We make metal and plastic fittings for a builder of small multirotors. It needs a two-axis brushless camera gimbal to hang under the aircraft and keep one action camera steady in roll and tilt.

1. Camera: 75 g, body 59 × 41 × 21 mm. In its back is a 30-contact socket, centred across the 41 mm and 5.8 mm from one short end. It needs 5 V, 0.5 A there.
2. Travel: 45° of roll each way; tilt from 45° up to 130° down; 130°/s on both axes.
3. Hold the camera's aim within 0.1° in flight. The user must not have to balance anything.
4. Aircraft: four M3 bosses on 32.6 mm (across) × 28.3 mm, and a fifth on the centre line 44.4 mm behind the rear pair. All stand 1 mm proud.
5. Rotors shake the aircraft at 80 to 120 Hz. No more than half of that may reach the gimbal. If the isolation fails, nothing may fall off.
6. Power and signals: 12 V from our controller box, through its flat 8-way cable of 1.0 mm pitch. 6 W in flight, never over 3 A.
7. Room: 120 mm wide, 120 mm long and 120 mm below the bosses, through all travel with the camera body fitted.
8. Mass: at most 175 g without the camera.
9. Strength: no lasting bend from a hard landing, taken as 20 N down at the camera's centre, or from 20 N over the socket as the camera is seated.
10. Use: outdoors in dry weather. No rain protection is wanted.
11. Volume: 20,000 a year, at a middle price. We can pay for tooling and run our own lines, but have no people for hand fitting.

The designer's answer:

**Keeping the weight on the axes**

A small winding gives little torque, so the first question is how much the camera's weight will ask for. I let both axes pass close to the centre of what they turn. Camera and tray come to about 113 g, and the arm with the tilt drive adds 51 g. If balance is within 1 mm, tilt holds 0.113 × 9.81 × 1 = 1.1 mN·m and roll 1.6 mN·m.

Putting the roll drive above the camera would shorten the gimbal. But with 164 g hanging 30 mm below the axis, 45° of roll asks for 0.164 × 9.81 × 30 × 0.707 = 34 mN·m all the time. So the roll drive goes behind the camera, on its level. The tray's widest point, the lug under the camera strap's foot, sweeps 28.4 mm round the tilt axis. I place that axis 36.8 mm ahead of the roll can's face, which leaves room for the arm.

A fork would hold the tray at both ends. It needs a third tilt bearing in line with the others, and its second leg weighs on the camera's side, where I have nothing to balance it. One arm on the left carries the tilt motor out there, against a camera whose centre lies 14.9 mm right of the roll axis. Balance is then fixed by the parts, for this camera only.

**No gears**

A geared servo would be cheap, but 0.05 mm of backlash at a 10 mm radius is already 0.29°. Both motors therefore drive directly, with outer rotors, 9 slots and 12 poles. The magnets are skewed by 10°, one period of the cogging. The stators are 18 × 8 mm for roll and 15 × 5 mm for tilt.

I estimate 34 and 21 mN·m per ampere. About 2.5 W of heat in 12 ohms allows 0.46 A, so the lasting torques are about 15 and 10 mN·m. The rolling mass is spread over about 95 mm, and 0.164 × 0.095² / 12 = 1.2 × 10⁻⁴ kg·m². With 13 mN·m to spare it reaches 130°/s in about 20 ms. Tilt turns far less. A hollow potentiometer on each shaft reads the joint, and an inertial sensor sits under the camera.

**Bearings for a landing**

If both tilt bearings stood in the motor's tube, they would be about 9 mm apart. Then 20 N, 52 mm away, puts about 115 and 135 N on 4 × 7 mm bearings rated at 108 N. I keep one there and put an 8 × 12 mm bearing in a hub beside the tray, 18.9 mm from it. The loads fall to 20 × 41.2 / 18.9 = 44 N and 64 N, against 108 and 274 N. Over the socket, 64.9 mm out, 20 N makes 69 and 89 N.

In roll, two 4 × 10 mm bearings stand 10.9 mm apart. The camera's 20 N acts 42.4 mm ahead of the front one and the arm's 10 N about 30 mm ahead. That gives 105 N behind and 135 N in front, against 272 N. A coil spring preloads each pair, about 6 N for roll and 3.5 N for tilt, to take out play. Shields are enough in dry air; seals would cost torque.

**Soft to the rotors, safe if rubber tears**

About 0.21 kg hangs on the isolation. Four firm grommets of 20 N/mm each would bounce at √(80,000 / 0.21) / 2π = 98 Hz, in the middle of the rotors' band. I use four hollow balls of 35 Shore A natural rubber, 14.4 mm across with a nominal 1.2 mm wall. At an estimated 1.8 to 3 N/mm each they bounce at 29 to 38 Hz. The worst case, 80 Hz on the stiffest ball, passes 1 / ((80/38)² − 1) = 0.29.

A nylon stem runs down through each ball to a 10.6 mm washer, wider than the 9.5 mm eye. It hangs 1.7 mm free, so it carries nothing in steady flight.

The lower plate's middle is raised 6.3 mm over its eyes, which lifts the bracket's foot away from the swinging camera. The roll axis lies 56.8 mm below the bosses. At full roll the camera's corner reaches another (44.4 + 24.0) × 0.707 = 48.4 mm down.

**Nine castings**

Plates, bracket, roll cover, arm, tilt housing, tilt cover, tray and strap could be milled from solid. That is 180,000 pocketed pieces a year, each paying for its own chips. I die-cast them in A380, with walls of about 1.2 mm on the boxes and 1.5 to 3° of draft on most faces, and machine only seats, holes and threads. The arm is 10 mm high and pierced from above as a truss, so two plain die halves form it.

The motor bases are turned brass, the cans free-cutting steel because they carry the magnets' flux, and the shafts hardened 420 stainless. Small plastic pieces are moulded. Magnets, windings, bearings, connectors and screws are bought.

The tray's ear is where a thumb does harm. With 20 N over the socket, the section beside the ribbon's window sees 20 × 54.8 / 18.2 = 60 MPa, and I estimate about 110 at the window's corners. A380 yields at about 160 MPa.

**Wires across two joints**

Roll turns 90° and tilt about half a turn, so slip rings would add friction and noise for travel that nobody needs. An 8-way ribbon makes a slack loop at the roll joint, and another coils inside the hub. Metal stops stand past each end of travel to save them. The winding limits each motor to 12 V / 12 ohms = 1 A. Two stalled motors, the camera and the boards draw about 2.3 A.

**Putting it together**

Stators are bonded to their bases, and the cans are pressed onto the shafts. The roll motor is closed with its spring and clip. The tilt housing, board and cover go together on two dowels, and the arm is screwed on. The roll motor joins bracket and arm, then its board and cover follow from behind. The tilt ribbon is wound round the tray's spigot in the open before the tray enters the hub. The tilt rotor comes in from the far side, and one axial screw draws shaft and tray together. The tray board goes in next, then the gimbal is screwed to its damping unit, and last comes the camera strap.

Two screws free the camera strap. The two bracket screws are reached through the top plate, so the gimbal leaves the aircraft before it leaves its dampers.

**Against the brief**

1. Camera: met. The seat is 59 mm long, the strap 41.4 mm wide inside and the plug 5.8 mm from the end; the tray board makes its 5 V, 0.5 A.
2. Travel: not yet shown; the stops stand at 46° of roll, and at 54° up and 132° down. By estimate the camera passes the damping unit by only 1.1 mm at rest. Casting errors and bending in flight may use that up, so the clearance is to be tested. If it fails, a longer bracket neck must lower the roll axis; 15 mm of depth is left. Speed: met on the torque estimate.
3. Aim within 0.1°: to be tested. No balancing: the motors could hold their loads 10 / 1.1 = 9 mm off balance, but the 1 mm I assume must be worked out from the parts' masses. A heavier lens cap would use up some of that margin.
4. Bosses: met; five 3.4 mm holes match them, and the anti-drop caps stand 0.7 mm above the plate, inside the 1 mm.
5. Vibration: 0.29 by calculation, for up and down only, against 0.5; sideways and rocking are to be worked out, and all directions to be tested with real rubber. Retention: met by the stems.
6. Supply: 2.3 A at worst, met on the windings' resistance. 6 W in flight is to be tested. Cable: met, by a port of 8 pins at 1.0 mm.
7. Room: met, at about 101 mm wide, 92 mm long and 105 mm deep, of 120 each.
8. Mass: met, about 155 g of 175.
9. Strength: bearings and ear hold on paper. Bracket and plates are estimated at 100 to 120 MPa, so a 20 N test must confirm them and the arm. The arm's stress must be worked out first. If either fails, 20 g is left for thicker sections. A hand's full force would still bend arm or tray, but the brief asks for 20 N only.
10. Dry use: the shielded bearings suit it, but sun and ozone crack natural rubber, so the dampers need a protected mix, not specified yet. Without power the camera swings freely, since there is no brake.
11. Volume: the processes suit it. No hand fitting: missed, since the ribbons are wound and threaded by hand. Before release for tooling, both must come ready formed and be threaded and plugged by machine, which has to be tried and may cost the ear and hub some strength. The model doesn't have this change yet: its ribbons are still the ones wound and threaded by hand. Price: not costed; that must be done before release too.

design.py (build123d, millimetres) builds the pieces and their assembly, and ends with product, the parts list, where each made piece names the folder of its shop programs. Part 1 of 2:

FILE: design.py
"""Two-axis brushless gimbal for one action camera: damping unit, roll drive, arm, tilt drive and camera tray."""
import math
from collections import namedtuple

from build123d import *


# Axes. x = 0 is the roll axis; y points to the rear.
ROLL_Z = 24.8
TOP_Z = ROLL_Z + 56.8  # the face against the aircraft's bosses or spacers; high enough for tray and camera to roll to the stops at any tilt
CROSS_Y = -18.2  # middle of the damper cross
TILT_Y = -33.5
ROLL_POSE = -3
TILT_POSE = 52
ROLL_TRAVEL = 45
TILT_DOWN = 130
TILT_TRAVEL = TILT_POSE + TILT_DOWN

DRAFT = 1.5
CORE_DRAFT = 3
WALL = 1.2
CAST_R, FLOOR_R, EDGE_R = 0.9, 0.5, 0.4

# Screws
M16, M16_PITCH, M16_CLEAR = 1.6, 0.35, 1.8
M16_HEAD, M16_PAN, M16_SINK = 2.8, 0.8, 0.6
M25, M25_PITCH, M25_CLEAR = 2.5, 0.45, 2.7
M25_HEAD, M25_PAN = 3.6, 1.2
M25_BORE, M25_BORE_DEEP = 3.8, 1.2
M3_CLEAR, M3_HEAD_ROOM = 3.4, 6.5  # ISO 273 medium, for the aircraft's M3 screws, and the way for their heads
ST22, ST22_PITCH, ST22_CLEAR, ST22_HEAD, ST22_SINK, ST22_LEN = 2.2, 0.8, 2.4, 3.8, 1.1, 6.5  # ISO 7050 tapping screw

# Damping unit
DAMPER_R = 34.5
TOP_T, BOTTOM_T = 2, 2.5
EYE_D, EYE_BORE, EYE_RECESS = 13.4, 9.5, 11.4
NECK_LEN, FLANGE_T = 1.2, 0.8
TOP_ARM, BOTTOM_ARM = 9.6, 9.2
AIRCRAFT_X = 16.3
CROSSBAR_Y, CROSSBAR_W = -28.3, 6.8
TAB_Y, TAB_W = 44.4, 7.7
# Windows as (left, right, front, rear, corner radius); those beside the middle are mirrored
TOP_SIDE_WINDOWS = [(19.2, 27.3, -3.2, 3.2, 2.3), (7.5, 13.4, -3.1, 3.1, 1), (6.8, 13.4, CROSSBAR_Y - 2.2, CROSSBAR_Y + 2.2, 1)]
TOP_MIDDLE_WINDOWS = [(-2.5, 2.5, 9, 27, 1), (-3.2, 3.2, -27.3, -8.6, 2.3)]
BOTTOM_SIDE_WINDOWS = [(8.1, AIRCRAFT_X, -2.8, 2.8, 1.4), (21.2, 27.2, -2.8, 2.8, 1.9)]
BOTTOM_MIDDLE_WINDOWS = [(-2.8, 2.8, 13.6, 27.2, 2.6), (-2.8, 2.8, -27.2, -13.6, 2.6)]
CABLE_SLOT, CABLE_SLOT_Y = (10.4, 4.8), -4  # for the 8-pin cable
EYE_DROP = 11.4  # from the top face to the bottom plate's eyes
RISE = 6.3  # of the bottom plate's middle over its eyes
RAMP_FROM, RAMP_BEND = 19.6, 2.5
BOTTOM_Z = TOP_Z - EYE_DROP + RISE
FOOT_SCREWS = (2.2, -10.8)
BELLY_D = 14.4
DAMPER_WALL, DAMPER_BORE, DAMPER_SHOULDER = 1.2, 8, 0.4  # in rubber of 35 Shore A: 2 to 3 N/mm each, and the loaded gimbal bounces at 29 to 38 Hz
DAMPER_ROOM = BELLY_D - 2 * DAMPER_WALL
DAMPER_LEN = EYE_DROP + NECK_LEN + FLANGE_T
CAP_D, CAP_T, CAP_BORE = 12.2, 0.7, 4.8
CAP_SQUEEZE = 0.4  # the cover's plug is this much wider than the damper's bore
DROP_PLAY = 1.7  # the anti-drop washer hangs this far under the damper, which sags 0.3
STEM_LEN, STEM_D, STEM_PILOT = DAMPER_LEN + DROP_PLAY, 4.4, 1.75
WASHER_D, WASHER_RIM, WASHER_T = 10.6, 0.8, 1.4

# Ball bearings as (bore, outside, width)
TILT_BEARING, HUB_BEARING, ROLL_BEARING = (4, 7, 2.5), (8, 12, 3.5), (4, 10, 4)  # MR74ZZ, MR128ZZ, MR104ZZ; static ratings 108, 274 and 272 N
FIT = 0.01  # a seat is this much smaller than a pressed ring and larger than a sliding one; a journal is this much smaller than its ring

# Motor, along its own z: 0 is the face that it is screwed to, y points to the housing's box
Motor = namedtuple("Motor", "can can_wall can_top can_floor stator stator_z stack stator_bore pilot tube_top shoulder_z plug_y")
# The tilt motor's tube stands above the winding: its end stops the can when a pull on the tray overcomes the spring
TILT = Motor(can=19, can_wall=0.8, can_top=12.7, can_floor=10.7, stator=15, stator_z=3.95, stack=5, stator_bore=8.6, pilot=9, tube_top=10.35, shoulder_z=9.9, plug_y=7)
ROLL = Motor(can=22, can_wall=0.9, can_top=17.2, can_floor=14.7, stator=18, stator_z=4.2, stack=8, stator_bore=12, pilot=11.5, tube_top=14.2, shoulder_z=13.6, plug_y=8)  # the larger motor
CAN_Z, CAN_STEP = 3.7, 0.5
CAN_SEAT, PRESS = 5, 0.02
GLUE, LEAD_IN, THIN_LEAD_IN = 0.05, 0.3, 0.2
BASE_D, BASE_T = 18.6, 2
PILOT_LEN, PILOT_PLAY = 1, 0.03
STATOR_LEDGE = 0.4
SLOTS, POLES, AIR_GAP = 9, 12, 0.25
TOOTH_W, YOKE_T, SHOE_T, END_TURN = 1.5, 0.8, 0.45, 1.1
CROSSOVER_DROP = 1.5  # under the stack
MAGNET_PAST = 0.25  # the magnet ring overhangs each end of the stack
MOTOR_SCREW_R = 7.5
MOTOR_SCREWS = [(MOTOR_SCREW_R * math.cos(math.radians(a)), MOTOR_SCREW_R * math.sin(math.radians(a))) for a in (30, 150, 270)]
HEADER, HEADER_PITCH, HEADER_PIN = (4.2, 1.8, 2), 1.27, 0.4  # plug and socket of the three phases
HEADER_SLOT, NOTCH_RELIEF = (6.5, 2.5), 1.5

# Shafts, pressed into the cans from outside up to their heads
SHAFT_D, SHAFT_FLAT = TILT_BEARING[0] - FIT, 1.5
SHOULDER_D, TAPER_LEN = 4.7, 0.6  # a taper of 15 degrees leads from the bearing's shoulder to the can's seat
HEAD_D, TILT_HEAD, ROLL_HEAD = 7, 0.8, 5
KEY_FLAT, KEY_LEN, KEY_DEEP, KEY_PLAY, KEY_R = 3, 1, 0.6, 0.05, 1.5  # the roll shaft's head has a flat, and the can a pocket to match
CENTRE_D = 1.9
CLIP_GROOVE, CLIP_D, CLIP_T, GROOVE_W = 3.2, 7, 0.6, 0.65  # DIN 6799 3.2

# A coil spring preloads each pair of bearings through a sliding outer ring
Spring = namedtuple("Spring", "wire outer coils free start end")
ROLL_BEARINGS_Z = (-1.3, ROLL.shoulder_z - ROLL_BEARING[2])
TILT_BEARING_Z = TILT.shoulder_z - TILT_BEARING[2]
ROLL_SPRING = Spring(wire=0.7, outer=9.7, coils=2, free=11, start=ROLL_BEARINGS_Z[0] + ROLL_BEARING[2], end=ROLL_BEARINGS_Z[1])  # 6 N
TILT_SPRING = Spring(wire=0.5, outer=6.7, coils=2.5, free=11, start=0.2, end=TILT_BEARING_Z)  # 3.5 N
ROLL_LIP, TILT_LIP = 8.8, 5.5  # bores of the lips that take the roll's front bearing and the tilt's spring
GROOVE_Z = ROLL_BEARINGS_Z[0] - CLIP_T
SPACER_D, SPACER_BORE, SPACER_PLAY = 5.5, 4.1, 0.2  # between the roll's inner rings, it takes a pull that overcomes the spring
SPACER_LEN = ROLL_SPRING.end - ROLL_SPRING.start - SPACER_PLAY

# Housing, board and cover of each drive, along the motor's z
HOUSING_T, RELIEF = 2.2, 0.4
TILT_BOX_TOP, ROLL_BOX_TOP = 5.5, 9.6
BOARD_T, SHAFT_HOLE = 1, 5
BOARD_Z = -HOUSING_T - BOARD_T
COVER_T, COVER_ROOM = 3.5, 2.4
COVER_Z = BOARD_Z - COVER_T
COVER_SINK, SINK_D = 0.4, 3  # the cover screws' heads lie this far under the face
COVER_THREAD = 3.4
FLAT_TO = BOARD_Z + 0.4  # end of the flat that drives the angle sensor
TILT_FLAT_TO = BOARD_Z + BOARD_T  # its shoulder stays clear of the sensor when the can lies on its stop
BOSS_D = 3.8
PART_ROOM = 0.45  # two bosses of the tilt cover have a flat, this far from the angle sensor and the ribbon's socket
PEG_D, PEG_HOLE, PEG_LEN, PEG_ROOM = 1.4, 1.7, 1.8, 1.3
DOWEL_D, DOWEL_LEN, DOWEL_Z, DOWEL_PLAY, DOWEL_ROOM = 2, 5, -5.2, 0.02, 0.7  # ISO 2338 m6, in H7 holes of the tilt housing and sliding in its cover
POT_SIZE, POT_ROTOR, POT_TERMINAL_PITCH = (12, 11, 2.1), 6, 5  # hollow-shaft angle sensor
SOCKET_SIZE = (6, 3.2, 1)  # flip-lock, 8 ways at 0.5
RIBBON_W, RIBBON_T = 4.5, 0.2
NOTCH_W, NOTCH_DEEP = 5.2, 1

# Roll drive
ROLL_FACE_Y = 20.5
ROLL_SEAT = 2.3  # the bracket's floor carries all that rolls, and is this much thicker than the tilt housing's; the motor's face lies at this z
ROLL_BOX_Y = ROLL_FACE_Y + ROLL_SEAT
ROLL_R, ROLL_LEFT, ROLL_BOX_FROM, ROLL_BOX_TO = 11, -15.3, 10.5, 27
ROLL_SCREWS = [(-4.3, -7.8), (4.3, -7.8), (0, 14.5)]
ROLL_PEGS = [(-8.8, 6.5), (8.8, 24.8)]
ROLL_SOCKET = (-11.2, 16.5)
PORT_AT, PORT_SIZE = (-9, 24), (10, 2.9, 4.3)  # 8 pins at 1.0, JST SH
PORT_RELIEF = 0.8  # round the port, the cover's wall stands this far off the board's copper
FOOT_TOP = BOTTOM_Z - BOTTOM_T - ROLL_Z
FOOT_HOLES = [ROLL_BOX_Y - CROSS_Y - y for y in FOOT_SCREWS]
FOOT_W, FOOT_TIP, FOOT_T, FOOT_END = 10.2, 8, 4, FOOT_HOLES[1] + 2.7
HEEL = [(ROLL_BOX_TO + 0.5, -HOUSING_T), (FOOT_TOP, 24.3)]  # the neck leans forward under the bottom plate's rear eye and ramp
GUSSET = [(FOOT_TOP - FOOT_T - 0.7, 32), (ROLL_BOX_TO - 1, ROLL_BOX_TOP - 0.5)]
NECK_CORE_W, NECK_FLOOR = 6.6, 3.5
ROLL_STOP = ROLL_TRAVEL + 1
SKIRT_Z, SKIRT_NOTCH, STOP_LUG_TOP = 1.4, 3.8, 3.2  # roll stop: a lug on the bracket in a notch of the can's skirt
ROLL_SHAFT_END, ROLL_FLAT_TO, ROLL_HEAD_Z = BOARD_Z - POT_SIZE[2] - ROLL_SEAT, FLAT_TO - ROLL_SEAT, ROLL.can_top - KEY_DEEP
FLANGE_SCREW_R = 7.2  # the screws stand unevenly, so that the arm fits the can one way only
FLANGE_SCREWS = [(FLANGE_SCREW_R * math.cos(math.radians(a)), FLANGE_SCREW_R * math.sin(math.radians(a))) for a in (0, 110, -110)]

# Arm, about the roll axis
ARM_H = 10
ARM_FRONT, ARM_REAR = -2, 2.8
ARM_IN_X, ARM_OUT_X = -25.1, -29.7
ARM_INNER = [(0, ARM_FRONT), (-18.6, ARM_FRONT), (ARM_IN_X, -11.8)]
ARM_OUTER = [(ARM_OUT_X, -10), (-21.3, ARM_REAR), (0, ARM_REAR)]
ARM_END_Y, ARM_STEP_Y, ARM_LEDGE = -24.5, -11.2, 3
ARM_RIB_X, ARM_WALL = -16.2, 1.35
ARM_BOSS, ARM_FLANGE, ARM_FLANGE_Y, ARM_LEAD_IN = 11, 19, 0.3, 0.5
ARM_SEAT_Y = ROLL_FACE_Y - ROLL.can_top
FLANGE_HEAD_Y = ARM_FLANGE_Y + 0.3

# Tilt drive
TILT_FACE_X = -36.5
TILT_R, TILT_BOX_FROM, TILT_BOX_TO = 10.25, 3.5, 22.5
CAN_CLEAR_R = 9.9
TILT_SCREWS = [(-8.1, 8.1), (8.1, 8.1), (-8.1, 20.3)]
TILT_DOWELS = [(3.4, -7.6), (8.1, 20.3)]
TILT_SOCKET_IN, TILT_SOCKET_OUT = (-1.5, 18.7), (-6.3, 13.2)
HUB_D, HUB_BORE, HUB_END, HUB_FLOOR = 17.5, 15, -18.5, -7.5
HUB_SEAT_Z, HUB_SEAT_CORE = HUB_FLOOR - 1, 11.4  # the hub's bearing stands close to the camera
HUB_BEARING_Z = HUB_SEAT_Z - HUB_BEARING[2]
HUB_LEDGE_Z = HUB_BEARING_Z - 0.4
HUB_SLOT, HUB_SLOT_LEN, HUB_SLOT_ANGLE = 2, 5.6, 70
RAIL_H, RAIL_TOP, RAIL_LOW, RAIL_END = 3.3, 1.5, -3.3, 20.7
RAIL_X = TILT_FACE_X - COVER_Z + RAIL_H
TOP_SCREW = (-28.1, -22.6)  # x, y on the arm
SIDE_SCREW = (-15.3, -0.9)  # y, z on the arm
TILT_SHAFT_END, END_TAPER, END_THREAD = -19.5, 1, 5.6  # the hub screw draws the shaft's end onto the floor of the tray's bore
RAIL_SCREWS = [(TOP_SCREW[1] - TILT_Y, TILT_FACE_X - TOP_SCREW[0]), (SIDE_SCREW[1], SIDE_SCREW[0] - TILT_Y)]  # in the motor's frame: (y, z) and (x, y)
ARM_SLOT_Y, ARM_SLOT_LOW, ARM_SLOT_R = TILT_Y + RAIL_END + 1.1, RAIL_LOW - 0.2, 1.1
TILT_BACK = 90 + TILT_POSE  # where the tray's back points, in the motor's frame
LUG_R, LUG_ANGLE, LUG_LEN = (2.5, 3.6), 70, 1.8  # tilt stop
LOOP_R, LOOP_FROM = 4.5, 13.8

# Tray: x along the tilt axis, z the way the camera looks
TRAY_LEFT, TRAY_LEN, TRAY_W, TRAY_CORNER = -16.6, 61, 42, 3
SEAT_Z, FLOOR_Z, BACK_Z = -8.6, -10.5, -12.3
WELL_Z, WELL_BACK, WELL_W, WELL_FROM, WELL_TO = -12.7, -14.3, 27.2, -13, 42.9
ROW_D, ROW_PITCH, ROW_COUNT, ROW_X, ROW_Y = 3.2, 7.7, 8, 14.3, 17.5
EAR_R, EAR_X, EAR_T, EAR_FLARE = 7.75, -17.6, 3, 10
SPIGOT_D, SPIGOT_DRAFT, SPIGOT_X = 9.4, 1.7, TILT_FACE_X - HUB_FLOOR + 0.4
JOURNAL_D, JOURNAL_X = HUB_BEARING[0] - FIT, TILT_FACE_X - HUB_BEARING_Z
TRAY_BORE, TRAY_BORE_X, TRAY_CORE = SHAFT_D + FIT, TILT_FACE_X - TILT_SHAFT_END, 3.2
HUB_SCREW_X = EAR_X + EAR_T - 0.5
PIN_D, PIN_LEN, PIN_WALL, PIN_TAPER, PIN_SLOT = 1.5, 6, 0.3, 0.35, 0.18  # ISO 8752; it lies across the shaft's flat, so that the tray fits one way only
PIN_AT, PIN_SPOT = (-22, SHAFT_FLAT + PIN_D / 2 + 0.05), 2.2
WINDOW_Z, WINDOW_R = (-11, -5.6), 2
TRAY_BOARD, TRAY_BOARD_X = (45, 30), 8.4
TRAY_SCREWS = [(x, y) for x in (-20.6, 20.6) for y in (-13, 13)]
TRAY_SOCKET_X = (-18, 18.5)
STRAP_X, STRAP_W, STRAP_END = 13, 6.3, 25.6
STRAP_SCREW_Y, STRAP_THREAD = 23, 5.2
STRAP_POCKETS, STRAP_POCKET_W, STRAP_POCKET_DEEP = [(-19.3, -9.6), (-8, 8), (9.6, 19.3)], 3.8, 0.8
CAMERA = (59, 41, 21)
PAD, PAD_SQUEEZED = (5, 36, 2), 1.35  # sponge under the strap, which presses the camera down with about 12 N
STRAP_H, STRAP_BRIDGE, STRAP_LEG, STRAP_FOOT, STRAP_PLAY = CAMERA[2] + PAD_SQUEEZED, 2, 1.7, 6.5, 0.2
PLUG_X, PLUG_SIZE, PLUG_TOP = 38.6, (2.6, 19.4), -3.5  # the camera's 30-contact bus socket
PLUG_BASE = (4.4, 18, 2.7)
SURROUND, SURROUND_SCREW_Y, SURROUND_PILOT = (7.6, 26, 3.9), 11.4, 1.3

UP = (Align.CENTER, Align.CENTER, Align.MIN)
DOWN = (Align.CENTER, Align.CENTER, Align.MAX)


def polar(r, angle):
    return r * math.cos(math.radians(angle)), r * math.sin(math.radians(angle))


def patch(x0, x1, y0, y1, radius=0):
    """A rectangle between its sides, with round corners."""
    with BuildSketch() as sketch:
        with Locations(((x0 + x1) / 2, (y0 + y1) / 2)):
            Rectangle(abs(x1 - x0), abs(y1 - y0))
        if radius:
            fillet(sketch.vertices(), radius)
    return sketch.sketch


def sector(r0, r1, start, end):
    with BuildSketch() as sketch:
        with BuildLine():
            outer, inner = CenterArc((0, 0), r1, start, end - start), CenterArc((0, 0), r0, start, end - start)
            Line(inner @ 0, outer @ 0)
            Line(inner @ 1, outer @ 1)
        make_face()
    return sketch.sketch


def disc(diameter, at=(0, 0)):
    with BuildSketch() as sketch:
        with Locations(at):
            Circle(diameter / 2)
    return sketch.sketch


def drafted(sketch, start, end, angle, radius=0):
    """The sketch, full size at height start, narrowing on its way to height end, where its edges may be round."""
    root = Plane((0, 0, start), z_dir=(0, 0, end - start))
    with BuildPart() as part:
        for face in sketch.faces():
            with BuildPart() as prism:
                extrude(Pos(0, 0, start) * face, amount=abs(end - start), dir=root.z_dir)
                draft(prism.faces().filter_by(lambda side: abs(side.normal_at().Z) < 0.5), root, angle)
                if radius:
                    fillet(prism.faces().sort_by(Axis(root.origin, root.z_dir))[-1].edges(), radius)
    return part.part


def turned(*outline):
    """A half section of (radius, z) corners, to revolve about z."""
    with BuildSketch(Plane.XZ) as section:
        with BuildLine():
            Polyline(*outline, close=True)
        make_face()
    return section.sketch


def near(shapes, *points):
    return [shapes.sort_by_distance(point)[0] for point in points]


def hollow_corners(sketch):
    """The corners at which an outline turns inward."""
    face = sketch.faces()[0]
    return [v for v in face.outer_wire().vertices() if sum(face.is_inside(Vector(v) + Vector(*polar(0.2, a))) for a in range(5, 360, 20)) > 10]


# ---------------------------------------------------------------- damping unit
def make_top_plate():
    """The face against the aircraft is z = 0."""
    with BuildSketch() as outline:
        Rectangle(2 * DAMPER_R, TOP_ARM)
        Rectangle(TOP_ARM, 2 * DAMPER_R)
        fillet(hollow_corners(outline), 4.2)
        with PolarLocations(DAMPER_R, 4):
            Circle(EYE_D / 2)
        with Locations((0, CROSSBAR_Y)):
            SlotCenterToCenter(2 * AIRCRAFT_X, CROSSBAR_W)
        with Locations((0, (DAMPER_R + TAB_Y) / 2)):
            SlotCenterToCenter(TAB_Y - DAMPER_R, TAB_W, rotation=90)
        fillet(hollow_corners(outline), 1.5)
    with BuildSketch() as windows:
        add([patch(*window) for window in TOP_SIDE_WINDOWS])
        mirror(about=Plane.YZ)
        add([patch(*window) for window in TOP_MIDDLE_WINDOWS])
        with Locations((0, CABLE_SLOT_Y)):
            SlotOverall(*CABLE_SLOT)
        with Locations((0, FOOT_SCREWS[0])):
            Circle(M25_BORE / 2 + 0.05)  # wide enough to let the rear bracket screw through
        with Locations((0, TAB_Y), *[(x, y) for x in (-AIRCRAFT_X, AIRCRAFT_X) for y in (0, CROSSBAR_Y)]):
            Circle(M3_CLEAR / 2)
    with BuildPart() as plate:
        add(drafted(outline.sketch, -TOP_T, 0, DRAFT))
        add(drafted(windows.sketch, 0, -TOP_T, DRAFT), mode=Mode.SUBTRACT)
        fillet(plate.faces().sort_by(Axis.Z)[-1].edges(), EDGE_R)
        with PolarLocations(DAMPER_R, 4):
            CounterBoreHole(EYE_BORE / 2, EYE_RECESS / 2, FLANGE_T)
    return plate.part


def ramps(depth):
    """All that lies under the bottom plate's top, or under a surface that much deeper: flat in the middle, falling at 45 degrees to the eyes."""
    flat, far = RAMP_FROM - depth * math.tan(math.radians(22.5)), 2 * DAMPER_R
    half = [(flat, -depth), (flat + RISE, -depth - RISE), (far, -depth - RISE), (far, -DAMPER_R)]
    with BuildSketch() as side:
        Polygon(*reversed(half), *[(-x, z) for x, z in half], align=None)
        for (x, z), radius in zip(half, (RAMP_BEND + BOTTOM_T - depth, RAMP_BEND + depth)):
            fillet(near(side.vertices(), (x, z), (-x, z)), radius)
    with BuildPart() as hill:
        for plane in (Plane.XZ, Plane.YZ):
            extrude(plane * side.sketch, amount=EYE_D, both=True)
    return hill.part


def make_bottom_plate():
    """The top of the raised middle is z = 0."""
    low = -RISE - BOTTOM_T
    with BuildSketch() as outline:
        Rectangle(2 * DAMPER_R, BOTTOM_ARM)
        Rectangle(BOTTOM_ARM, 2 * DAMPER_R)
        fillet(hollow_corners(outline), 5.6)
        with PolarLocations(DAMPER_R, 4):
            Circle(EYE_D / 2)
        fillet(hollow_corners(outline), 3)
    with BuildSketch() as windows:
        add([patch(*window) for window in BOTTOM_SIDE_WINDOWS])
        with Locations((AIRCRAFT_X, 0)):
            Circle(M3_HEAD_ROOM / 2 + BOTTOM_T * math.tan(math.radians(DRAFT)))
        mirror(about=Plane.YZ)
        add([patch(*window) for window in BOTTOM_MIDDLE_WINDOWS])
    with BuildPart() as plate:
        add(drafted(outline.sketch, low, 0, DRAFT))
        add(ramps(0), mode=Mode.INTERSECT)
        add(ramps(BOTTOM_T), mode=Mode.SUBTRACT)
        add(drafted(windows.sketch, 0, low, DRAFT), mode=Mode.SUBTRACT)
        with Locations(Pos(0, 0, low) * Rot(180, 0, 0)), PolarLocations(DAMPER_R, 4):
            CounterBoreHole(EYE_BORE / 2, EYE_RECESS / 2, BOTTOM_T - NECK_LEN, depth=BOTTOM_T)
        with Locations(*[(0, y) for y in FOOT_SCREWS]):
            CounterBoreHole(M25_CLEAR / 2, M25_BORE / 2, M25_BORE_DEEP)
    return plate.part


def make_damper():
    """A hollow rubber ball with a neck and a flange at each end; its middle is z = 0."""
    end = DAMPER_LEN / 2
    shoulder = end - FLANGE_T - NECK_LEN
    flange, neck, bore, waist = EYE_RECESS / 2 - 0.2, EYE_BORE / 2, DAMPER_BORE / 2, math.sqrt(BELLY_D**2 / 4 - shoulder**2)
    with BuildPart() as damper:
        with BuildSketch(Plane.XZ):
            with BuildLine():
                ball = ThreePointArc((waist, -shoulder), (BELLY_D / 2, 0), (waist, shoulder))
                hollow = ThreePointArc((bore, DAMPER_SHOULDER - shoulder), (DAMPER_ROOM / 2, 0), (bore, shoulder - DAMPER_SHOULDER))
                for side, at in ((-1, 0), (1, 1)):
                    steps = [(neck, shoulder), (neck, end - FLANGE_T), (flange, end - FLANGE_T), (flange, end), (bore, end)]
                    Polyline(ball @ at, *[(r, side * z) for r, z in steps], hollow @ at)
            make_face()
        revolve(axis=Axis.Z)
    return damper.part


def make_anti_drop_cover():
    """A cap on the top plate, with a hollow stem down through the damper."""
    grip, pilot, web = (DAMPER_BORE + CAP_SQUEEZE) / 2, STEM_PILOT / 2, ST22_LEN - WASHER_T + 0.9 - STEM_LEN
    outside = [(CAP_D / 2 - 0.05, CAP_T), (CAP_D / 2, 0), (grip, 0), (grip, -TOP_T), (grip - 0.8, -3.4), (STEM_D / 2 + 0.25, -5.6), (STEM_D / 2, -STEM_LEN)]
    inside = [(pilot, -STEM_LEN), (pilot, web), (0, web), (0, web + 1.2), (1.1, web + 1.2), (1.2, -5), (CAP_BORE / 2 - 0.2, -2.8), (CAP_BORE / 2, CAP_T)]
    with BuildPart() as cover:
        revolve(turned(*outside, *inside), Axis.Z)
        fillet(near(cover.edges(), (0, grip, 0), (0, 1.1, web + 1.2), (0, pilot, web)), 0.25)
    return cover.part


def make_anti_drop_washer():
    """Wider than the eye; the countersunk screw centres it. The face against the stem is z = 0."""
    hole, head = ST22_CLEAR / 2, ST22_HEAD / 2 + 0.05
    cone = ST22_SINK - WASHER_T - (ST22_CLEAR - ST22) / 2
    with BuildPart() as washer:
        revolve(turned((hole, 0), (WASHER_D / 2, 0), (WASHER_D / 2 - 0.05, -WASHER_RIM), (head + 1, -WASHER_T), (head, -WASHER_T), (head, cone + hole - head), (hole, cone)), Axis.Z)
    return washer.part


# ---------------------------------------------------------------- motors
def motor_base(motor, *bore):
    """Flange, pilot and the tube that carries the stator; bore: the inside's corners, from the tube's end down."""
    tube, ledge, pilot = (motor.stator_bore - GLUE) / 2, motor.stator_bore / 2 + STATOR_LEDGE, (motor.pilot - PILOT_PLAY) / 2
    side, floor = HEADER[0] / 2 + GLUE, motor.plug_y - HEADER[1] / 2
    with BuildPart() as base:
        revolve(turned((pilot, -PILOT_LEN), (pilot, 0), (BASE_D / 2, 0), (BASE_D / 2, BASE_T), (ledge, BASE_T), (ledge, motor.stator_z), (tube, motor.stator_z), (tube, motor.tube_top), *bore), Axis.Z)
        ends = base.edges().filter_by(GeomType.CIRCLE).group_by(Axis.Z)
        chamfer(ends[0] + ends[-1], THIN_LEAD_IN)
        with Locations(*MOTOR_SCREWS):
            Hole(M16 / 2)
        with BuildSketch():  # the plug's notch, with relieved corners
            add(patch(-side, side, floor, BASE_D))
            with Locations((0, floor)), GridLocations(2 * side - NOTCH_RELIEF, 1, 2, 1):
                Circle(NOTCH_RELIEF / 2)
        extrude(amount=BASE_T, mode=Mode.SUBTRACT)
    return base.part


def make_roll_motor_base():
    """The front bearing passes the rear one's sliding seat, and is pressed up to the lip."""
    lip, tight, sliding, step = ROLL_LIP / 2, (ROLL_BEARING[1] - FIT) / 2, (ROLL_BEARING[1] + FIT) / 2, ROLL_BEARINGS_Z[1]
    return motor_base(ROLL, (lip, ROLL.tube_top), (lip, ROLL.shoulder_z), (tight, ROLL.shoulder_z), (tight, step), (sliding, step - LEAD_IN), (sliding, -PILOT_LEN))


def make_tilt_motor_base():
    """The spring stands on the lip, and the bearing slides in the tube's end, which is the rotor's axial stop."""
    lip, sliding = TILT_LIP / 2, (TILT_BEARING[1] + FIT) / 2
    return motor_base(TILT, (sliding, TILT.tube_top), (sliding, TILT_SPRING.start), (lip, TILT_SPRING.start), (lip, -PILOT_LEN))


def magnet_end(motor):
    return motor.stator_z + motor.stack + MAGNET_PAST


def rotor_can(motor, mouth_z):
    """The magnet ring stops on the step inside."""
    outside, inside, step = motor.can / 2, motor.can / 2 - motor.can_wall, magnet_end(motor)
    with BuildPart() as can:
        revolve(turned((CAN_SEAT / 2, motor.can_top), (outside, motor.can_top), (outside, mouth_z), (inside, mouth_z), (inside, step), (inside - CAN_STEP, step),
                       (inside - CAN_STEP, motor.can_floor), (CAN_SEAT / 2, motor.can_floor)), Axis.Z)
        mouth, *_, end = can.edges().filter_by(GeomType.CIRCLE).group_by(Axis.Z)
        chamfer([mouth.sort_by(SortBy.RADIUS)[0], *end], LEAD_IN)
    return can.part


def skirt_notch():
    return patch(-ROLL.can, ROLL.can, SKIRT_NOTCH, ROLL.can)


def key_pocket():
    with BuildSketch() as pocket:
        Circle(HEAD_D / 2 + 2 * KEY_PLAY)
        add(patch(-HEAD_D, HEAD_D, -HEAD_D, -KEY_FLAT - KEY_PLAY), mode=Mode.SUBTRACT)
        fillet(pocket.vertices().group_by(Axis.Y)[0], KEY_R)
    return pocket.sketch


def make_roll_can():
    """The arm is screwed to its end, where the pocket clocks the shaft; the notch in its skirt ends the roll."""
    with BuildPart() as can:
        add(rotor_can(ROLL, SKIRT_Z))
        extrude(skirt_notch(), amount=CAN_Z, mode=Mode.SUBTRACT)
        extrude(Pos(0, 0, ROLL_HEAD_Z) * key_pocket(), amount=KEY_DEEP, mode=Mode.SUBTRACT)
        with Locations((0, 0, ROLL_HEAD_Z)):
            CounterSinkHole(CAN_SEAT / 2, CAN_SEAT / 2 + LEAD_IN, depth=1, counter_sink_angle=90)
        with Locations(*[(x, y, ROLL.can_floor) for x, y in FLANGE_SCREWS]):
            Cylinder(M16 / 2, ROLL.can_top - ROLL.can_floor, align=UP, mode=Mode.SUBTRACT)
    return can.part


def make_tilt_can():
    return rotor_can(TILT, CAN_Z)


def stator_stack(motor):
    yoke, shoe = motor.stator_bore / 2 + YOKE_T, motor.stator / 2 - SHOE_T
    with BuildPart() as stack:
        with BuildSketch(Plane.XY.offset(motor.stator_z)):
            Circle(yoke)
            with PolarLocations(0, SLOTS):
                add([patch(yoke - 0.5, shoe + 0.1, -TOOTH_W / 2, TOOTH_W / 2), sector(shoe, motor.stator / 2, -16, 16)])
            Circle(motor.stator_bore / 2, mode=Mode.SUBTRACT)
        extrude(amount=motor.stack)
    return stack.part


def crossover_r(motor):
    return motor.stator_bore / 2 + 2 * YOKE_T


def crossover_z(motor):
    return motor.stator_z - CROSSOVER_DROP


def stator_winding(motor):
    """A coil on each tooth, joined under the stack by the ring of crossovers."""
    root, wide = motor.stator_bore / 2 + YOKE_T + 0.05, TOOTH_W + 2
    with BuildPart() as coil:
        with BuildSketch(Plane.YZ.offset(root)):
            with Locations((0, motor.stator_z + motor.stack / 2)):
                RectangleRounded(wide, motor.stack + 2 * END_TURN, 1.3)
                Rectangle(TOOTH_W, motor.stack, mode=Mode.SUBTRACT)
        extrude(amount=math.sqrt((motor.stator / 2 - SHOE_T) ** 2 - wide**2 / 4) - root - 0.02)
    with BuildPart() as winding:
        with PolarLocations(0, SLOTS):
            add(coil.part)
        add(ring(2 * crossover_r(motor) + 1, 2 * crossover_r(motor) - 1, 0.7, crossover_z(motor)))
    return winding.part


def ring(outside, inside, length, z=0):
    with BuildPart() as part:
        with BuildSketch(Plane.XY.offset(z)):
            Circle(outside / 2)
            Circle(inside / 2, mode=Mode.SUBTRACT)
        extrude(amount=length)
    return part.part


def magnet_ring(motor):
    return ring(motor.can - 2 * motor.can_wall - GLUE, motor.stator + 2 * AIR_GAP, motor.stack + 2 * MAGNET_PAST, motor.stator_z - MAGNET_PAST)


def make_roll_stator():
    return stator_stack(ROLL)


def make_tilt_stator():
    return stator_stack(TILT)


def make_roll_winding():
    return stator_winding(ROLL)


def make_tilt_winding():
    return stator_winding(TILT)


def make_roll_magnet():
    return magnet_ring(ROLL)


def make_tilt_magnet():
    return magnet_ring(TILT)


def ball_row(size, play):
    bore, outside, width = size
    with BuildPart() as row:
        with Locations((0, 0, width / 2)):
            Torus((bore + outside) / 4, (outside - bore) / 6 + play)
    return row.part


def make_bearing_inner(size):
    bore, outside, width = size
    with BuildPart() as inner:
        add(ring(bore + 0.3 * (outside - bore), bore, width))
        add(ball_row(size, 0.01), mode=Mode.SUBTRACT)
    return inner.part


def make_bearing_outer(size):
    """The outer ring, with its shields and the row of balls."""
    bore, outside, width = size
    land = 0.3 * (outside - bore)
    with BuildPart() as outer:
        add([ring(outside, outside - land, width), ring(outside - land + 0.1, bore + land + 0.1, width - 0.3, 0.15), ball_row(size, 0)])
    return outer.part


def coil_spring(spring):
    return ring(spring.outer, spring.outer - 2 * spring.wire, spring.end - spring.start)


def make_roll_spring():
    return coil_spring(ROLL_SPRING)


def make_tilt_spring():
    return coil_spring(TILT_SPRING)


def make_spacer():
    return ring(SPACER_D, SPACER_BORE, SPACER_LEN)


def make_motor_plug():
    """It is bonded in the motor's flange, with the phase leads on its back; the pins point to -z."""
    with BuildPart() as plug:
        Box(*HEADER, align=UP)
        with GridLocations(HEADER_PITCH, 1, 3, 1):
            Box(HEADER_PIN, HEADER_PIN, HEADER[2] - 0.1, align=DOWN)
    return plug.part


def make_motor_socket(high):
    with BuildPart() as socket:
        Box(*HEADER[:2], high, align=UP)
        with Locations((0, 0, high)), GridLocations(HEADER_PITCH, 1, 3, 1):
            Box(HEADER_PIN + 0.1, HEADER_PIN + 0.1, high - 0.2, align=DOWN, mode=Mode.SUBTRACT)
    return socket.part


def make_e_clip():
    with BuildPart() as clip:
        with BuildSketch():
            Circle(CLIP_D / 2)
            Circle(CLIP_GROOVE / 2, mode=Mode.SUBTRACT)
            Polygon((1.35, 0), (-1.35, 0), (-1.35, -1.6), (-2, -4), (2, -4), (1.35, -1.6), align=None, mode=Mode.SUBTRACT)
        extrude(amount=CLIP_T)
    return clip.part


def shaft_top(motor, head_z, head_len):
    """What both shafts share, from the bearing's shoulder to the head's end: (radius, z)."""
    seat, head, top = (CAN_SEAT + PRESS) / 2, (HEAD_D - FIT) / 2, head_z + head_len
    return [(SHAFT_D / 2, motor.shoulder_z), (SHOULDER_D / 2, motor.shoulder_z), (seat, motor.shoulder_z + TAPER_LEN), (seat, head_z), (head, head_z), (head, top - LEAD_IN), (head - LEAD_IN, top), (0, top)]


def make_roll_shaft():
    """One flat drives the angle sensor and the other clocks the can; the head centres and steadies the arm."""
    low, r, groove = ROLL_SHAFT_END, SHAFT_D / 2, CLIP_GROOVE / 2
    with BuildPart() as shaft:
        revolve(turned((0, low + CENTRE_D / 2), (CENTRE_D / 2, low), (r - LEAD_IN, low), (r, low + LEAD_IN), (r, GROOVE_Z), (groove, GROOVE_Z), (groove, GROOVE_Z + GROOVE_W), (r, GROOVE_Z + GROOVE_W),
                       *shaft_top(ROLL, ROLL_HEAD_Z, ROLL_HEAD)), Axis.Z)
        with BuildSketch(Plane.YZ):
            add([patch(-HEAD_D, -SHAFT_FLAT, low, ROLL_FLAT_TO), patch(-HEAD_D, -KEY_FLAT, ROLL_HEAD_Z, ROLL_HEAD_Z + KEY_LEN)])
        extrude(amount=HEAD_D, both=True, mode=Mode.SUBTRACT)
    return shaft.part


def make_tilt_shaft():
    """It runs from the can through stator and angle sensor into the tray, with one flat for both."""
    low, r = TILT_SHAFT_END, SHAFT_D / 2
    with BuildPart() as shaft:
        revolve(turned((0, low), (r - LEAD_IN, low), (r, low + END_TAPER), *shaft_top(TILT, TILT.can_top, TILT_HEAD)), Axis.Z)
        with Locations(Pos(0, 0, low) * Rot(180, 0, 0)):
            CounterSinkHole(M16 / 2, CENTRE_D / 2, depth=END_THREAD, counter_sink_angle=90)
        with BuildSketch(Plane.YZ):
            add(patch(-HEAD_D, -SHAFT_FLAT, low, TILT_FLAT_TO))
        extrude(amount=HEAD_D, both=True, mode=Mode.SUBTRACT)
    return shaft.part


def make_pot_case():
    """It hangs under its board, with two terminals at each end; the track's two terminals are at +x, and its gap at -x."""
    with BuildPart() as case:
        with BuildSketch():
            RectangleRounded(*POT_SIZE[:2], 2.5)
            Circle(POT_ROTOR / 2 + 0.05, mode=Mode.SUBTRACT)
        extrude(amount=-POT_SIZE[2])
        with GridLocations(POT_SIZE[0] + 1, POT_TERMINAL_PITCH, 2, 2):
            Box(1.4, 0.9, 0.2, align=DOWN)
    return case.part


def make_pot_rotor():
    with BuildPart() as rotor:
        with BuildSketch(Plane.XY.offset(-0.1)):
            Circle(POT_ROTOR / 2)
            Circle((SHAFT_D + FIT) / 2, mode=Mode.SUBTRACT)
            add(patch(-1.6, 1.6, -2.2, -SHAFT_FLAT))
        extrude(amount=0.2 - POT_SIZE[2])
    return rotor.part


# ---------------------------------------------------------------- housings, boards and covers
def tilt_outline(inset=0):
    r = TILT_R - inset
    with BuildSketch() as sketch:
        Circle(r)
        add(patch(-r, r, 0, TILT_BOX_TO - inset))
        fillet(sketch.vertices().group_by(Axis.Y)[-1], 1)
    return sketch.sketch


def roll_outline(inset=0):
    """A round end and a box, which stands out on the left for the port."""
    r, left, low, top = ROLL_R - inset, ROLL_LEFT + inset, ROLL_BOX_FROM + inset, ROLL_BOX_TO - inset
    with BuildSketch() as sketch:
        Circle(r)
        add([patch(-r, r, 0, top), patch(left, 0, low, top)])
        fillet(near(sketch.vertices(), (r, top), (left, top), (left, low), (-r, low)), 1)
    return sketch.sketch


def room(outline, bosses, within=None, free=None):
    """What is hollow inside an outline: the bosses stay, except on what is kept free, and the corners are round."""
    with BuildSketch() as sketch:
        add(outline)
        if within:
            add(within, mode=Mode.INTERSECT)
        with Locations(*bosses):
            Circle(BOSS_D / 2, mode=Mode.SUBTRACT)
        if free:
            add(free)
        corners = max(sketch.faces(), key=lambda face: face.area).outer_wire().offset_2d(-CAST_R).offset_2d(CAST_R)
        add(Face(corners), mode=Mode.REPLACE)
    return sketch.sketch


def notches(z, deep, *places):
    # Ways for the ribbons through a rim
    with BuildSketch() as sketch:
        with Locations(*places):
            Rectangle(NOTCH_W, 3 * WALL)
    return drafted(sketch.sketch, z, z + deep, CORE_DRAFT)


def bracket_notch():
    return notches(-HOUSING_T, NOTCH_DEEP, Pos(ROLL_LEFT, ROLL_SOCKET[1]) * Rot(0, 0, 90))


def cover_notches():
    return notches(BOARD_Z, -NOTCH_DEEP, Pos(TILT_SOCKET_IN[0], TILT_BOX_TO), Pos(-TILT_R, TILT_SOCKET_OUT[1]) * Rot(0, 0, 90))


def pegs(places):
    with BuildPart() as part:
        for place in places:
            add(drafted(disc(PEG_D, place), -HOUSING_T, -HOUSING_T - PEG_LEN, DRAFT))
    return part.part


def seat_pad(face, stock):
    """Stock on the face that the motor is screwed to."""
    return drafted(disc(BASE_D + 0.2), face, face + stock, CORE_DRAFT)


def motor_seat(motor, face, screws):
    """What is machined out of either housing: pilot bore, way for the motor's socket, motor screws and the cover's threads."""
    with BuildPart() as cuts:
        with BuildSketch(Plane.XY.offset(-HOUSING_T)):
            Circle(motor.pilot / 2)
            with Locations((0, motor.plug_y)):
                SlotOverall(*HEADER_SLOT)
            with Locations(*MOTOR_SCREWS):
                Circle(M16_CLEAR / 2)
        extrude(amount=HOUSING_T + face)
        with Locations((0, 0, face - LEAD_IN)):
            Cone(motor.pilot / 2, motor.pilot / 2 + LEAD_IN, LEAD_IN, align=UP)
        with Locations(*[(x, y, RELIEF - HOUSING_T) for x, y in MOTOR_SCREWS]):
            Cone(M16_HEAD / 2, M16_CLEAR / 2, (M16_HEAD - M16_CLEAR) / 2, align=UP)
        with Locations(*[(x, y, -HOUSING_T) for x, y in screws]):
            Cylinder(M16 / 2, COVER_THREAD, align=UP)
    return cuts.part


def tilt_housing_casting(stock=0):
    def beside_can(start, radius):
        with BuildSketch() as sketch:
            add(patch(-2 * TILT_R, 2 * TILT_R, start, 2 * TILT_BOX_TO))
            Circle(radius, mode=Mode.SUBTRACT)
        return sketch.sketch

    with BuildPart() as housing:
        add(drafted(tilt_outline(), -HOUSING_T, TILT_BOX_TOP, DRAFT, EDGE_R))
        add(drafted(patch(-2 * TILT_R, 2 * TILT_R, -2 * TILT_R, TILT_BOX_FROM), TILT_BOX_TOP, 0, DRAFT), mode=Mode.SUBTRACT)
        add(drafted(disc(2 * CAN_CLEAR_R), TILT_BOX_TOP, 0, DRAFT, FLOOR_R), mode=Mode.SUBTRACT)
        bosses = TILT_SCREWS + TILT_DOWELS
        extrude(Pos(0, 0, -HOUSING_T) * room(tilt_outline(WALL), bosses), amount=RELIEF, dir=(0, 0, 1), mode=Mode.SUBTRACT)
        add(drafted(room(tilt_outline(WALL + 0.05), bosses, beside_can(9, CAN_CLEAR_R + WALL - 0.1)), RELIEF - HOUSING_T, TILT_BOX_TOP - WALL, CORE_DRAFT, FLOOR_R), mode=Mode.SUBTRACT)
        if stock:
            add(seat_pad(0, stock))
    return housing.part


def make_tilt_housing():
    with BuildPart() as housing:
        add(tilt_housing_casting())
        add(motor_seat(TILT, 0, TILT_SCREWS), mode=Mode.SUBTRACT)
        with Locations(*[(x, y, -HOUSING_T) for x, y in TILT_DOWELS]):
            Cylinder(DOWEL_D / 2, DOWEL_Z + DOWEL_LEN + HOUSING_T + DOWEL_ROOM, align=UP, mode=Mode.SUBTRACT)
    return housing.part


def heel_crest(stock):
    """Where the heel meets the foot's top, which is cast with draft."""
    (y0, z0), (y1, z1) = HEEL
    rise = stock and stock + 0.6
    return y1 + rise, z1 + rise * (z1 - z0) / (y1 - y0)


def base_bracket_casting(stock=0):
    """The roll housing, with the neck and foot that reach up to the bottom plate; stock lies on the foot and the motor's seat."""
    with BuildSketch() as lug:
        Circle(ROLL.can / 2 + 1)
        Circle(BASE_D / 2 + 0.3, mode=Mode.SUBTRACT)
        for side in (-1, 1):
            add(Rot(0, 0, side * ROLL_STOP) * skirt_notch(), mode=Mode.INTERSECT)
    with BuildPart() as foot:
        with BuildSketch(Plane.YZ):
            Polygon((ROLL_BOX_TO - 1, -HOUSING_T), HEEL[0], heel_crest(stock), (FOOT_TOP + stock, FOOT_END), (FOOT_TOP - FOOT_T, FOOT_END), *GUSSET, align=None)
        extrude(amount=FOOT_W, both=True)
        with BuildSketch(Plane.XZ) as plan:
            Polygon((-FOOT_W / 2, -HOUSING_T), (FOOT_W / 2, -HOUSING_T), (FOOT_TIP / 2, FOOT_END), (-FOOT_TIP / 2, FOOT_END), align=None)
            fillet(plan.vertices().group_by(Axis.Y)[-1], 3)
        extrude(amount=-2 * FOOT_TOP, mode=Mode.INTERSECT)
    with BuildPart() as core:
        add(drafted(patch(-NECK_CORE_W / 2, NECK_CORE_W / 2, ROLL_BOX_TO + 1, FOOT_TOP - FOOT_T + 1, 3.2), -HOUSING_T, GUSSET[0][1], CORE_DRAFT))
        (y1, z1), (y0, z0) = GUSSET
        floor = Plane((0, y0, z0 - NECK_FLOOR), z_dir=(0, z0 - z1, y1 - y0))
        split(bisect_by=floor, keep=Keep.BOTTOM)
        fillet(core.faces().filter_by(floor).edges(), FLOOR_R)
    with BuildPart() as bracket:
        add(drafted(roll_outline(), -HOUSING_T, ROLL_BOX_TOP, DRAFT, EDGE_R))
        add(drafted(patch(2 * ROLL_LEFT, 2 * ROLL_R, -2 * ROLL_R, ROLL_BOX_FROM + 0.25), ROLL_BOX_TOP, ROLL_SEAT, DRAFT), mode=Mode.SUBTRACT)
        add(drafted(disc(ROLL.can + 1.2), ROLL_BOX_TOP, ROLL_SEAT, DRAFT), mode=Mode.SUBTRACT)
        add([foot.part, drafted(lug.sketch, ROLL_SEAT, ROLL_SEAT + STOP_LUG_TOP, DRAFT)])
        bosses = ROLL_SCREWS[:2] + ROLL_PEGS
        extrude(Pos(0, 0, -HOUSING_T) * room(roll_outline(WALL), bosses), amount=RELIEF, dir=(0, 0, 1), mode=Mode.SUBTRACT)
        box = patch(2 * ROLL_LEFT, 2 * ROLL_R, ROLL_BOX_FROM + WALL + 0.2, 2 * ROLL_BOX_TO) - disc(ROLL.can + 1.2 + 2 * WALL) - patch(-BOSS_D / 2, BOSS_D / 2, 0, ROLL_SCREWS[2][1])
        add(drafted(room(roll_outline(WALL + 0.05), ROLL_SCREWS + ROLL_PEGS, box), RELIEF - HOUSING_T, ROLL_BOX_TOP - WALL, CORE_DRAFT, FLOOR_R), mode=Mode.SUBTRACT)
        add(drafted(disc(BOSS_D - 0.1, ROLL_SCREWS[2]), RELIEF - HOUSING_T, -HOUSING_T, CORE_DRAFT))
        add(core.part, mode=Mode.SUBTRACT)  # the neck is cored from behind
        add(bracket_notch(), mode=Mode.SUBTRACT)
        add(pegs(ROLL_PEGS))
        if stock:
            add(seat_pad(ROLL_SEAT, stock))
        add(drafted(disc(ROLL.pilot - 0.7), ROLL_SEAT + stock, RELIEF + WALL - HOUSING_T, CORE_DRAFT, FLOOR_R), mode=Mode.SUBTRACT)  # cored lead for the pilot bore
    return bracket.part


def make_base_bracket():
    with BuildPart() as bracket:
        add(base_bracket_casting())
        add(motor_seat(ROLL, ROLL_SEAT, ROLL_SCREWS), mode=Mode.SUBTRACT)
        with BuildSketch(Plane.XZ.offset(-FOOT_TOP)):
            with Locations(*[(0, z) for z in FOOT_HOLES]):
                Circle(M25 / 2)
        extrude(amount=2 * FOOT_T, mode=Mode.SUBTRACT)
    return bracket.part


def cover_holes(screws, pins, pin_hole, pin_room):
    with BuildPart() as cuts:
        recess = COVER_SINK - (SINK_D - M16_HEAD) / 2
        with Locations(*[(x, y, COVER_Z) for x, y in screws]):
            Cylinder(M16_CLEAR / 2, COVER_T, align=UP)
            Cylinder(SINK_D / 2, recess, align=UP)
        with Locations(*[(x, y, COVER_Z + recess) for x, y in screws]):
            Cone(SINK_D / 2, M16_CLEAR / 2, (SINK_D - M16_CLEAR) / 2, align=UP)
        with Locations(*[(x, y, BOARD_Z) for x, y in pins]):
            Cylinder(pin_hole / 2, pin_room, align=DOWN)
    return cuts.part


def port_relief():
    x, y = PORT_AT
    return drafted(patch(ROLL_LEFT - 1, x + PORT_SIZE[0] / 2 + 1 + 2 * WALL, y - PORT_SIZE[1] / 2 - 1.3 - 2 * WALL, ROLL_BOX_TO + 1), BOARD_Z, BOARD_Z - PORT_RELIEF, CORE_DRAFT)


def roll_cover_casting():
    x, y = PORT_AT
    with BuildSketch() as outline:
        add(roll_outline())
        add(patch(2 * ROLL_LEFT, x + PORT_SIZE[0] / 2 + 1, y - PORT_SIZE[1] / 2 - 1.3, 2 * ROLL_BOX_TO, 1), mode=Mode.SUBTRACT)  # the port stands in the open corner
    with BuildSketch() as inside:
        add(roll_outline(WALL))
        add(patch(2 * ROLL_LEFT, x + PORT_SIZE[0] / 2 + 1 + WALL, y - PORT_SIZE[1] / 2 - 1.3 - WALL, 2 * ROLL_BOX_TO, 1 + WALL), mode=Mode.SUBTRACT)
    with BuildPart() as cover:
        add(drafted(outline.sketch, BOARD_Z, COVER_Z, DRAFT, EDGE_R))
        add(drafted(room(inside.sketch, ROLL_SCREWS[:2] + ROLL_PEGS), BOARD_Z, BOARD_Z - COVER_ROOM, CORE_DRAFT, FLOOR_R), mode=Mode.SUBTRACT)
        add(drafted(disc(BOSS_D + 0.25, ROLL_SCREWS[2]), BOARD_Z - COVER_ROOM, BOARD_Z, CORE_DRAFT))
        add(port_relief(), mode=Mode.SUBTRACT)
    return cover.part


def make_roll_cover():
    with BuildPart() as cover:
        add(roll_cover_casting())
        add(cover_holes(ROLL_SCREWS, ROLL_PEGS, PEG_HOLE, PEG_ROOM), mode=Mode.SUBTRACT)
    return cover.part

def tilt_cover_casting():
    """The cover over the tilt board, with the hub, which holds the tray's bearing and the ribbon's coil, and the rail that the arm is screwed to."""
    with BuildSketch() as parts:
        RectangleRounded(POT_SIZE[0] + 2 * PART_ROOM, POT_SIZE[1] + 2 * PART_ROOM, CAST_R)
        (x, y), half = TILT_SOCKET_OUT, SOCKET_SIZE[0] / 2 + PART_ROOM
        add(patch(WALL - TILT_R, x, y - half, y + half))
    with BuildPart() as cover:
        add(drafted(tilt_outline(), BOARD_Z, COVER_Z, DRAFT))
        chamfer(cover.faces().sort_by(Axis.Z)[0].edges(), 0.4)
        add(drafted(disc(HUB_D), COVER_Z, HUB_END, 1.2, LEAD_IN))
        fillet(near(cover.edges(), (0, HUB_D / 2, COVER_Z)), EDGE_R)
        extrude(Pos(0, 0, COVER_Z) * patch(RAIL_LOW, RAIL_TOP, HUB_BORE / 2, RAIL_END), amount=RAIL_H, dir=(0, 0, -1))
        add(drafted(disc(HUB_BORE), HUB_END, HUB_LEDGE_Z, CORE_DRAFT, FLOOR_R), mode=Mode.SUBTRACT)
        add(drafted(disc(HUB_SEAT_CORE), HUB_LEDGE_Z, HUB_FLOOR, CORE_DRAFT, FLOOR_R), mode=Mode.SUBTRACT)
        with Locations((0, 0, HUB_LEDGE_Z)):  # the bearing's lead-in
            Cone(HUB_BEARING[1] / 2 + LEAD_IN, HUB_BEARING[1] / 2 - 2 * LEAD_IN, 3 * LEAD_IN, align=UP, mode=Mode.SUBTRACT)
        add(drafted(room(tilt_outline(WALL), TILT_SCREWS + TILT_DOWELS, free=parts.sketch), BOARD_Z, BOARD_Z - COVER_ROOM, CORE_DRAFT, FLOOR_R), mode=Mode.SUBTRACT)
        with BuildSketch(Plane.XY.offset(HUB_FLOOR)):  # the tray's lug runs in this arc and stops at its ends
            Circle(LUG_R[0] - 0.1)
            add(sector(LUG_R[0] - 0.5, LUG_R[1] + 0.5, TILT_BACK - TILT_TRAVEL - LUG_ANGLE / 2 - 2, TILT_BACK + LUG_ANGLE / 2 + 2))
        extrude(amount=BOARD_Z - HUB_FLOOR, mode=Mode.SUBTRACT)
        slot = Rot(0, 0, HUB_SLOT_ANGLE) * patch(HUB_BORE / 2 - 1.5, HUB_D / 2 + 1, -HUB_SLOT / 2 - 0.1, HUB_SLOT / 2 + 0.1)
        add(drafted(slot, HUB_END, HUB_END + HUB_SLOT_LEN, 1), mode=Mode.SUBTRACT)
        add(cover_notches(), mode=Mode.SUBTRACT)
    return cover.part


def make_tilt_cover():
    with BuildPart() as cover:
        add(tilt_cover_casting())
        add(cover_holes(TILT_SCREWS, TILT_DOWELS, DOWEL_D + DOWEL_PLAY, BOARD_Z - DOWEL_Z + DOWEL_ROOM), mode=Mode.SUBTRACT)
        extrude(Plane.XY.offset(HUB_LEDGE_Z) * disc(HUB_BEARING[1] - FIT), amount=HUB_SEAT_Z - HUB_LEDGE_Z, mode=Mode.SUBTRACT)
        extrude(Plane.YZ.offset(RAIL_LOW) * disc(M16, RAIL_SCREWS[0]), amount=RAIL_TOP - RAIL_LOW, mode=Mode.SUBTRACT)
        extrude(Plane.XY.offset(COVER_Z - RAIL_H) * disc(M16, RAIL_SCREWS[1]), amount=RAIL_H + COVER_T, mode=Mode.SUBTRACT)
    return cover.part


def motor_board(outline, screws, pins, pin_hole):
    """Its rim lies bare between housing and cover."""
    with BuildPart() as board:
        with BuildSketch():
            add(outline)
            Circle(SHAFT_HOLE / 2, mode=Mode.SUBTRACT)
            with Locations(*screws):
                Circle(M16_CLEAR / 2, mode=Mode.SUBTRACT)
            with Locations(*pins):
                Circle(pin_hole / 2, mode=Mode.SUBTRACT)
        extrude(amount=BOARD_T)
    return board.part


def make_roll_board():
    return motor_board(roll_outline(), ROLL_SCREWS, ROLL_PEGS, PEG_HOLE)


def make_tilt_board():
    return motor_board(tilt_outline(), TILT_SCREWS, TILT_DOWELS, DOWEL_D + 0.2)


def make_ribbon_socket():
    """Its mouth faces -y; the flap that locks the ribbon lies behind."""
    with BuildPart() as socket:
        Box(*SOCKET_SIZE, align=UP)
        with Locations((0, -SOCKET_SIZE[1] / 2, SOCKET_SIZE[2] / 2)):
            Box(RIBBON_W + 0.1, 3.6, RIBBON_T + 0.1, mode=Mode.SUBTRACT)
        with Locations((0, 0.6, SOCKET_SIZE[2])):
            Box(SOCKET_SIZE[0], 0.15, 0.4, mode=Mode.SUBTRACT)
    return socket.part


def make_port():
    """The keyed 8-pin header for the controller's cable; it opens toward +z."""
    with BuildPart() as port:
        Box(*PORT_SIZE, align=UP)
        with Locations((0, 0, PORT_SIZE[2])):
            Box(PORT_SIZE[0] - 1.2, PORT_SIZE[1] - 0.9, 3, align=DOWN, mode=Mode.SUBTRACT)
        with Locations((0, 0.3, PORT_SIZE[2] - 3)), GridLocations(1, 1, 8, 1):
            Box(0.2, 0.5, 2, align=UP)
    return port.part


# ---------------------------------------------------------------- arm
def arm_plan(inset=0):
    with BuildSketch() as plan:
        Polygon(*reversed([*ARM_INNER, (ARM_IN_X, ARM_END_Y), (ARM_OUT_X, ARM_END_Y), *ARM_OUTER]), align=None)
        for corner, radius in ((ARM_INNER[1], 7), (ARM_INNER[2], 4), (ARM_OUTER[0], 2), (ARM_OUTER[1], 10)):
            fillet(near(plan.vertices(), corner), radius)
        if inset:
            offset(amount=-inset, kind=Kind.INTERSECTION)
    return plan.sketch


def arm_casting(stock=0):
    """A truss, pierced from above; stock lies on the flange's face."""
    with BuildSketch() as cells:
        add(arm_plan(ARM_WALL))
        add([patch(ARM_RIB_X - ARM_WALL / 2, ARM_RIB_X + ARM_WALL / 2, -10, 10), patch(-ARM_FLANGE / 2 - 0.3, 10, -10, 10), patch(-40, 0, -30, ARM_STEP_Y + 2.7)], mode=Mode.SUBTRACT)
        offset(amount=-0.8)
        offset(amount=0.8)
    with BuildPart() as arm:
        for side in (1, -1):
            add(drafted(arm_plan(), 0, side * ARM_H / 2, DRAFT, EDGE_R))
        for side in (1, -1):
            add(drafted(cells.sketch, side * ARM_H / 2, 0, CORE_DRAFT), mode=Mode.SUBTRACT)
        add(drafted(patch(ARM_OUT_X - 2, RAIL_X + 0.1, ARM_END_Y - 2, ARM_STEP_Y, 1), ARM_H / 2, ARM_LEDGE, CORE_DRAFT), mode=Mode.SUBTRACT)
        with BuildSketch() as boss:
            root = (ARM_BOSS / 2, ARM_FLANGE_Y - 0.15)
            Polygon((0, ARM_FRONT - 0.4), (ARM_BOSS / 2, ARM_FRONT - 0.1), root, (ARM_FLANGE / 2, ARM_FLANGE_Y + 0.1), (ARM_FLANGE / 2, ARM_SEAT_Y + 3 * stock), (0, ARM_SEAT_Y + 3 * stock), align=None)
            fillet(near(boss.vertices(), root), FLOOR_R)
        revolve(axis=Axis.Y)
        for side in (1, -1) if stock else ():
            split(bisect_by=Plane((0, ARM_SEAT_Y + 3 * stock, 0), z_dir=(0, 1, side * 2 * stock / (ARM_FLANGE / 2))), keep=Keep.BOTTOM)
    return arm.part


def make_roll_arm():
    with BuildPart() as arm:
        add(arm_casting())
        extrude(Plane.YZ.offset(RAIL_X) * patch(ARM_END_Y - 5, ARM_SLOT_Y, ARM_SLOT_LOW, RAIL_TOP, ARM_SLOT_R), amount=-ARM_H, mode=Mode.SUBTRACT)  # takes the tilt cover's rail
        extrude(disc(M16_CLEAR, TOP_SCREW), amount=ARM_H, mode=Mode.SUBTRACT)
        with Locations(Plane.YZ.offset(ARM_IN_X)), Locations(SIDE_SCREW):
            CounterSinkHole(M16_CLEAR / 2, M16_HEAD / 2, depth=2, counter_sink_angle=90)
        with Locations(Pos(0, ARM_SEAT_Y, 0) * Rot(-90, 0, 0)):
            CounterSinkHole(HEAD_D / 2, HEAD_D / 2 + ARM_LEAD_IN, counter_sink_angle=90)
        with Locations(Plane.XZ.offset((SINK_D - M16_HEAD) / 2 - FLANGE_HEAD_Y)), Locations(*FLANGE_SCREWS):
            CounterSinkHole(M16_CLEAR / 2, SINK_D / 2, depth=4, counter_sink_angle=90)
    return arm.part


def make_ribbon_clip():
    """It plugs the hub's slot and holds the ribbon's outer end; x is the hub's radius."""
    gap = 0.4 - HUB_SLOT / 2
    with BuildSketch() as section:
        add([patch(HUB_BORE / 2, HUB_D / 2 + 0.5, -HUB_SLOT / 2 + 0.05, -gap), patch(HUB_D / 2 - 0.1, HUB_D / 2 + 2.4, -1.9, -gap, 0.5)])
    with BuildPart() as clip:
        add(drafted(section.sketch, HUB_END + HUB_SLOT_LEN, HUB_END, 0.5))
    return clip.part


def make_ribbon_guard():
    """Cloth tape on the outside of the ribbon's loop; x is the hub's radius."""
    y = HUB_SLOT / 2 - 0.4
    with BuildPart() as guard:
        with BuildSketch(Plane.XY.offset(HUB_END + 0.2)):
            add(patch(HUB_D / 2 + 0.4, LOOP_FROM, y, y + 0.1))
            with Locations((LOOP_FROM, y + LOOP_R)):
                add(sector(LOOP_R - 0.1, LOOP_R, -90, 100))
        extrude(amount=HUB_SLOT_LEN - 0.6)
    return guard.part


# ---------------------------------------------------------------- tray
def ear_outline():
    """In the plane across the tilt axis: round on top, flaring down to the tray's back."""
    y, z = polar(EAR_R, EAR_FLARE)
    foot = y + (z - BACK_Z) * math.tan(math.radians(EAR_FLARE))
    with BuildSketch() as sketch:
        Circle(EAR_R)
        Polygon((y, z), (-y, z), (-foot, BACK_Z), (foot, BACK_Z), align=None)
    return sketch.sketch


def ear_window():
    # The ribbon's way into the well
    with BuildPart() as window:
        with BuildSketch(Plane.YZ.offset(EAR_X)) as opening:
            add(patch(-NOTCH_W / 2, NOTCH_W / 2, *WINDOW_Z))
            fillet(opening.vertices().group_by(Axis.Y)[-1], WINDOW_R)
        extrude(amount=WELL_FROM + 0.3 - EAR_X)
    return window.part
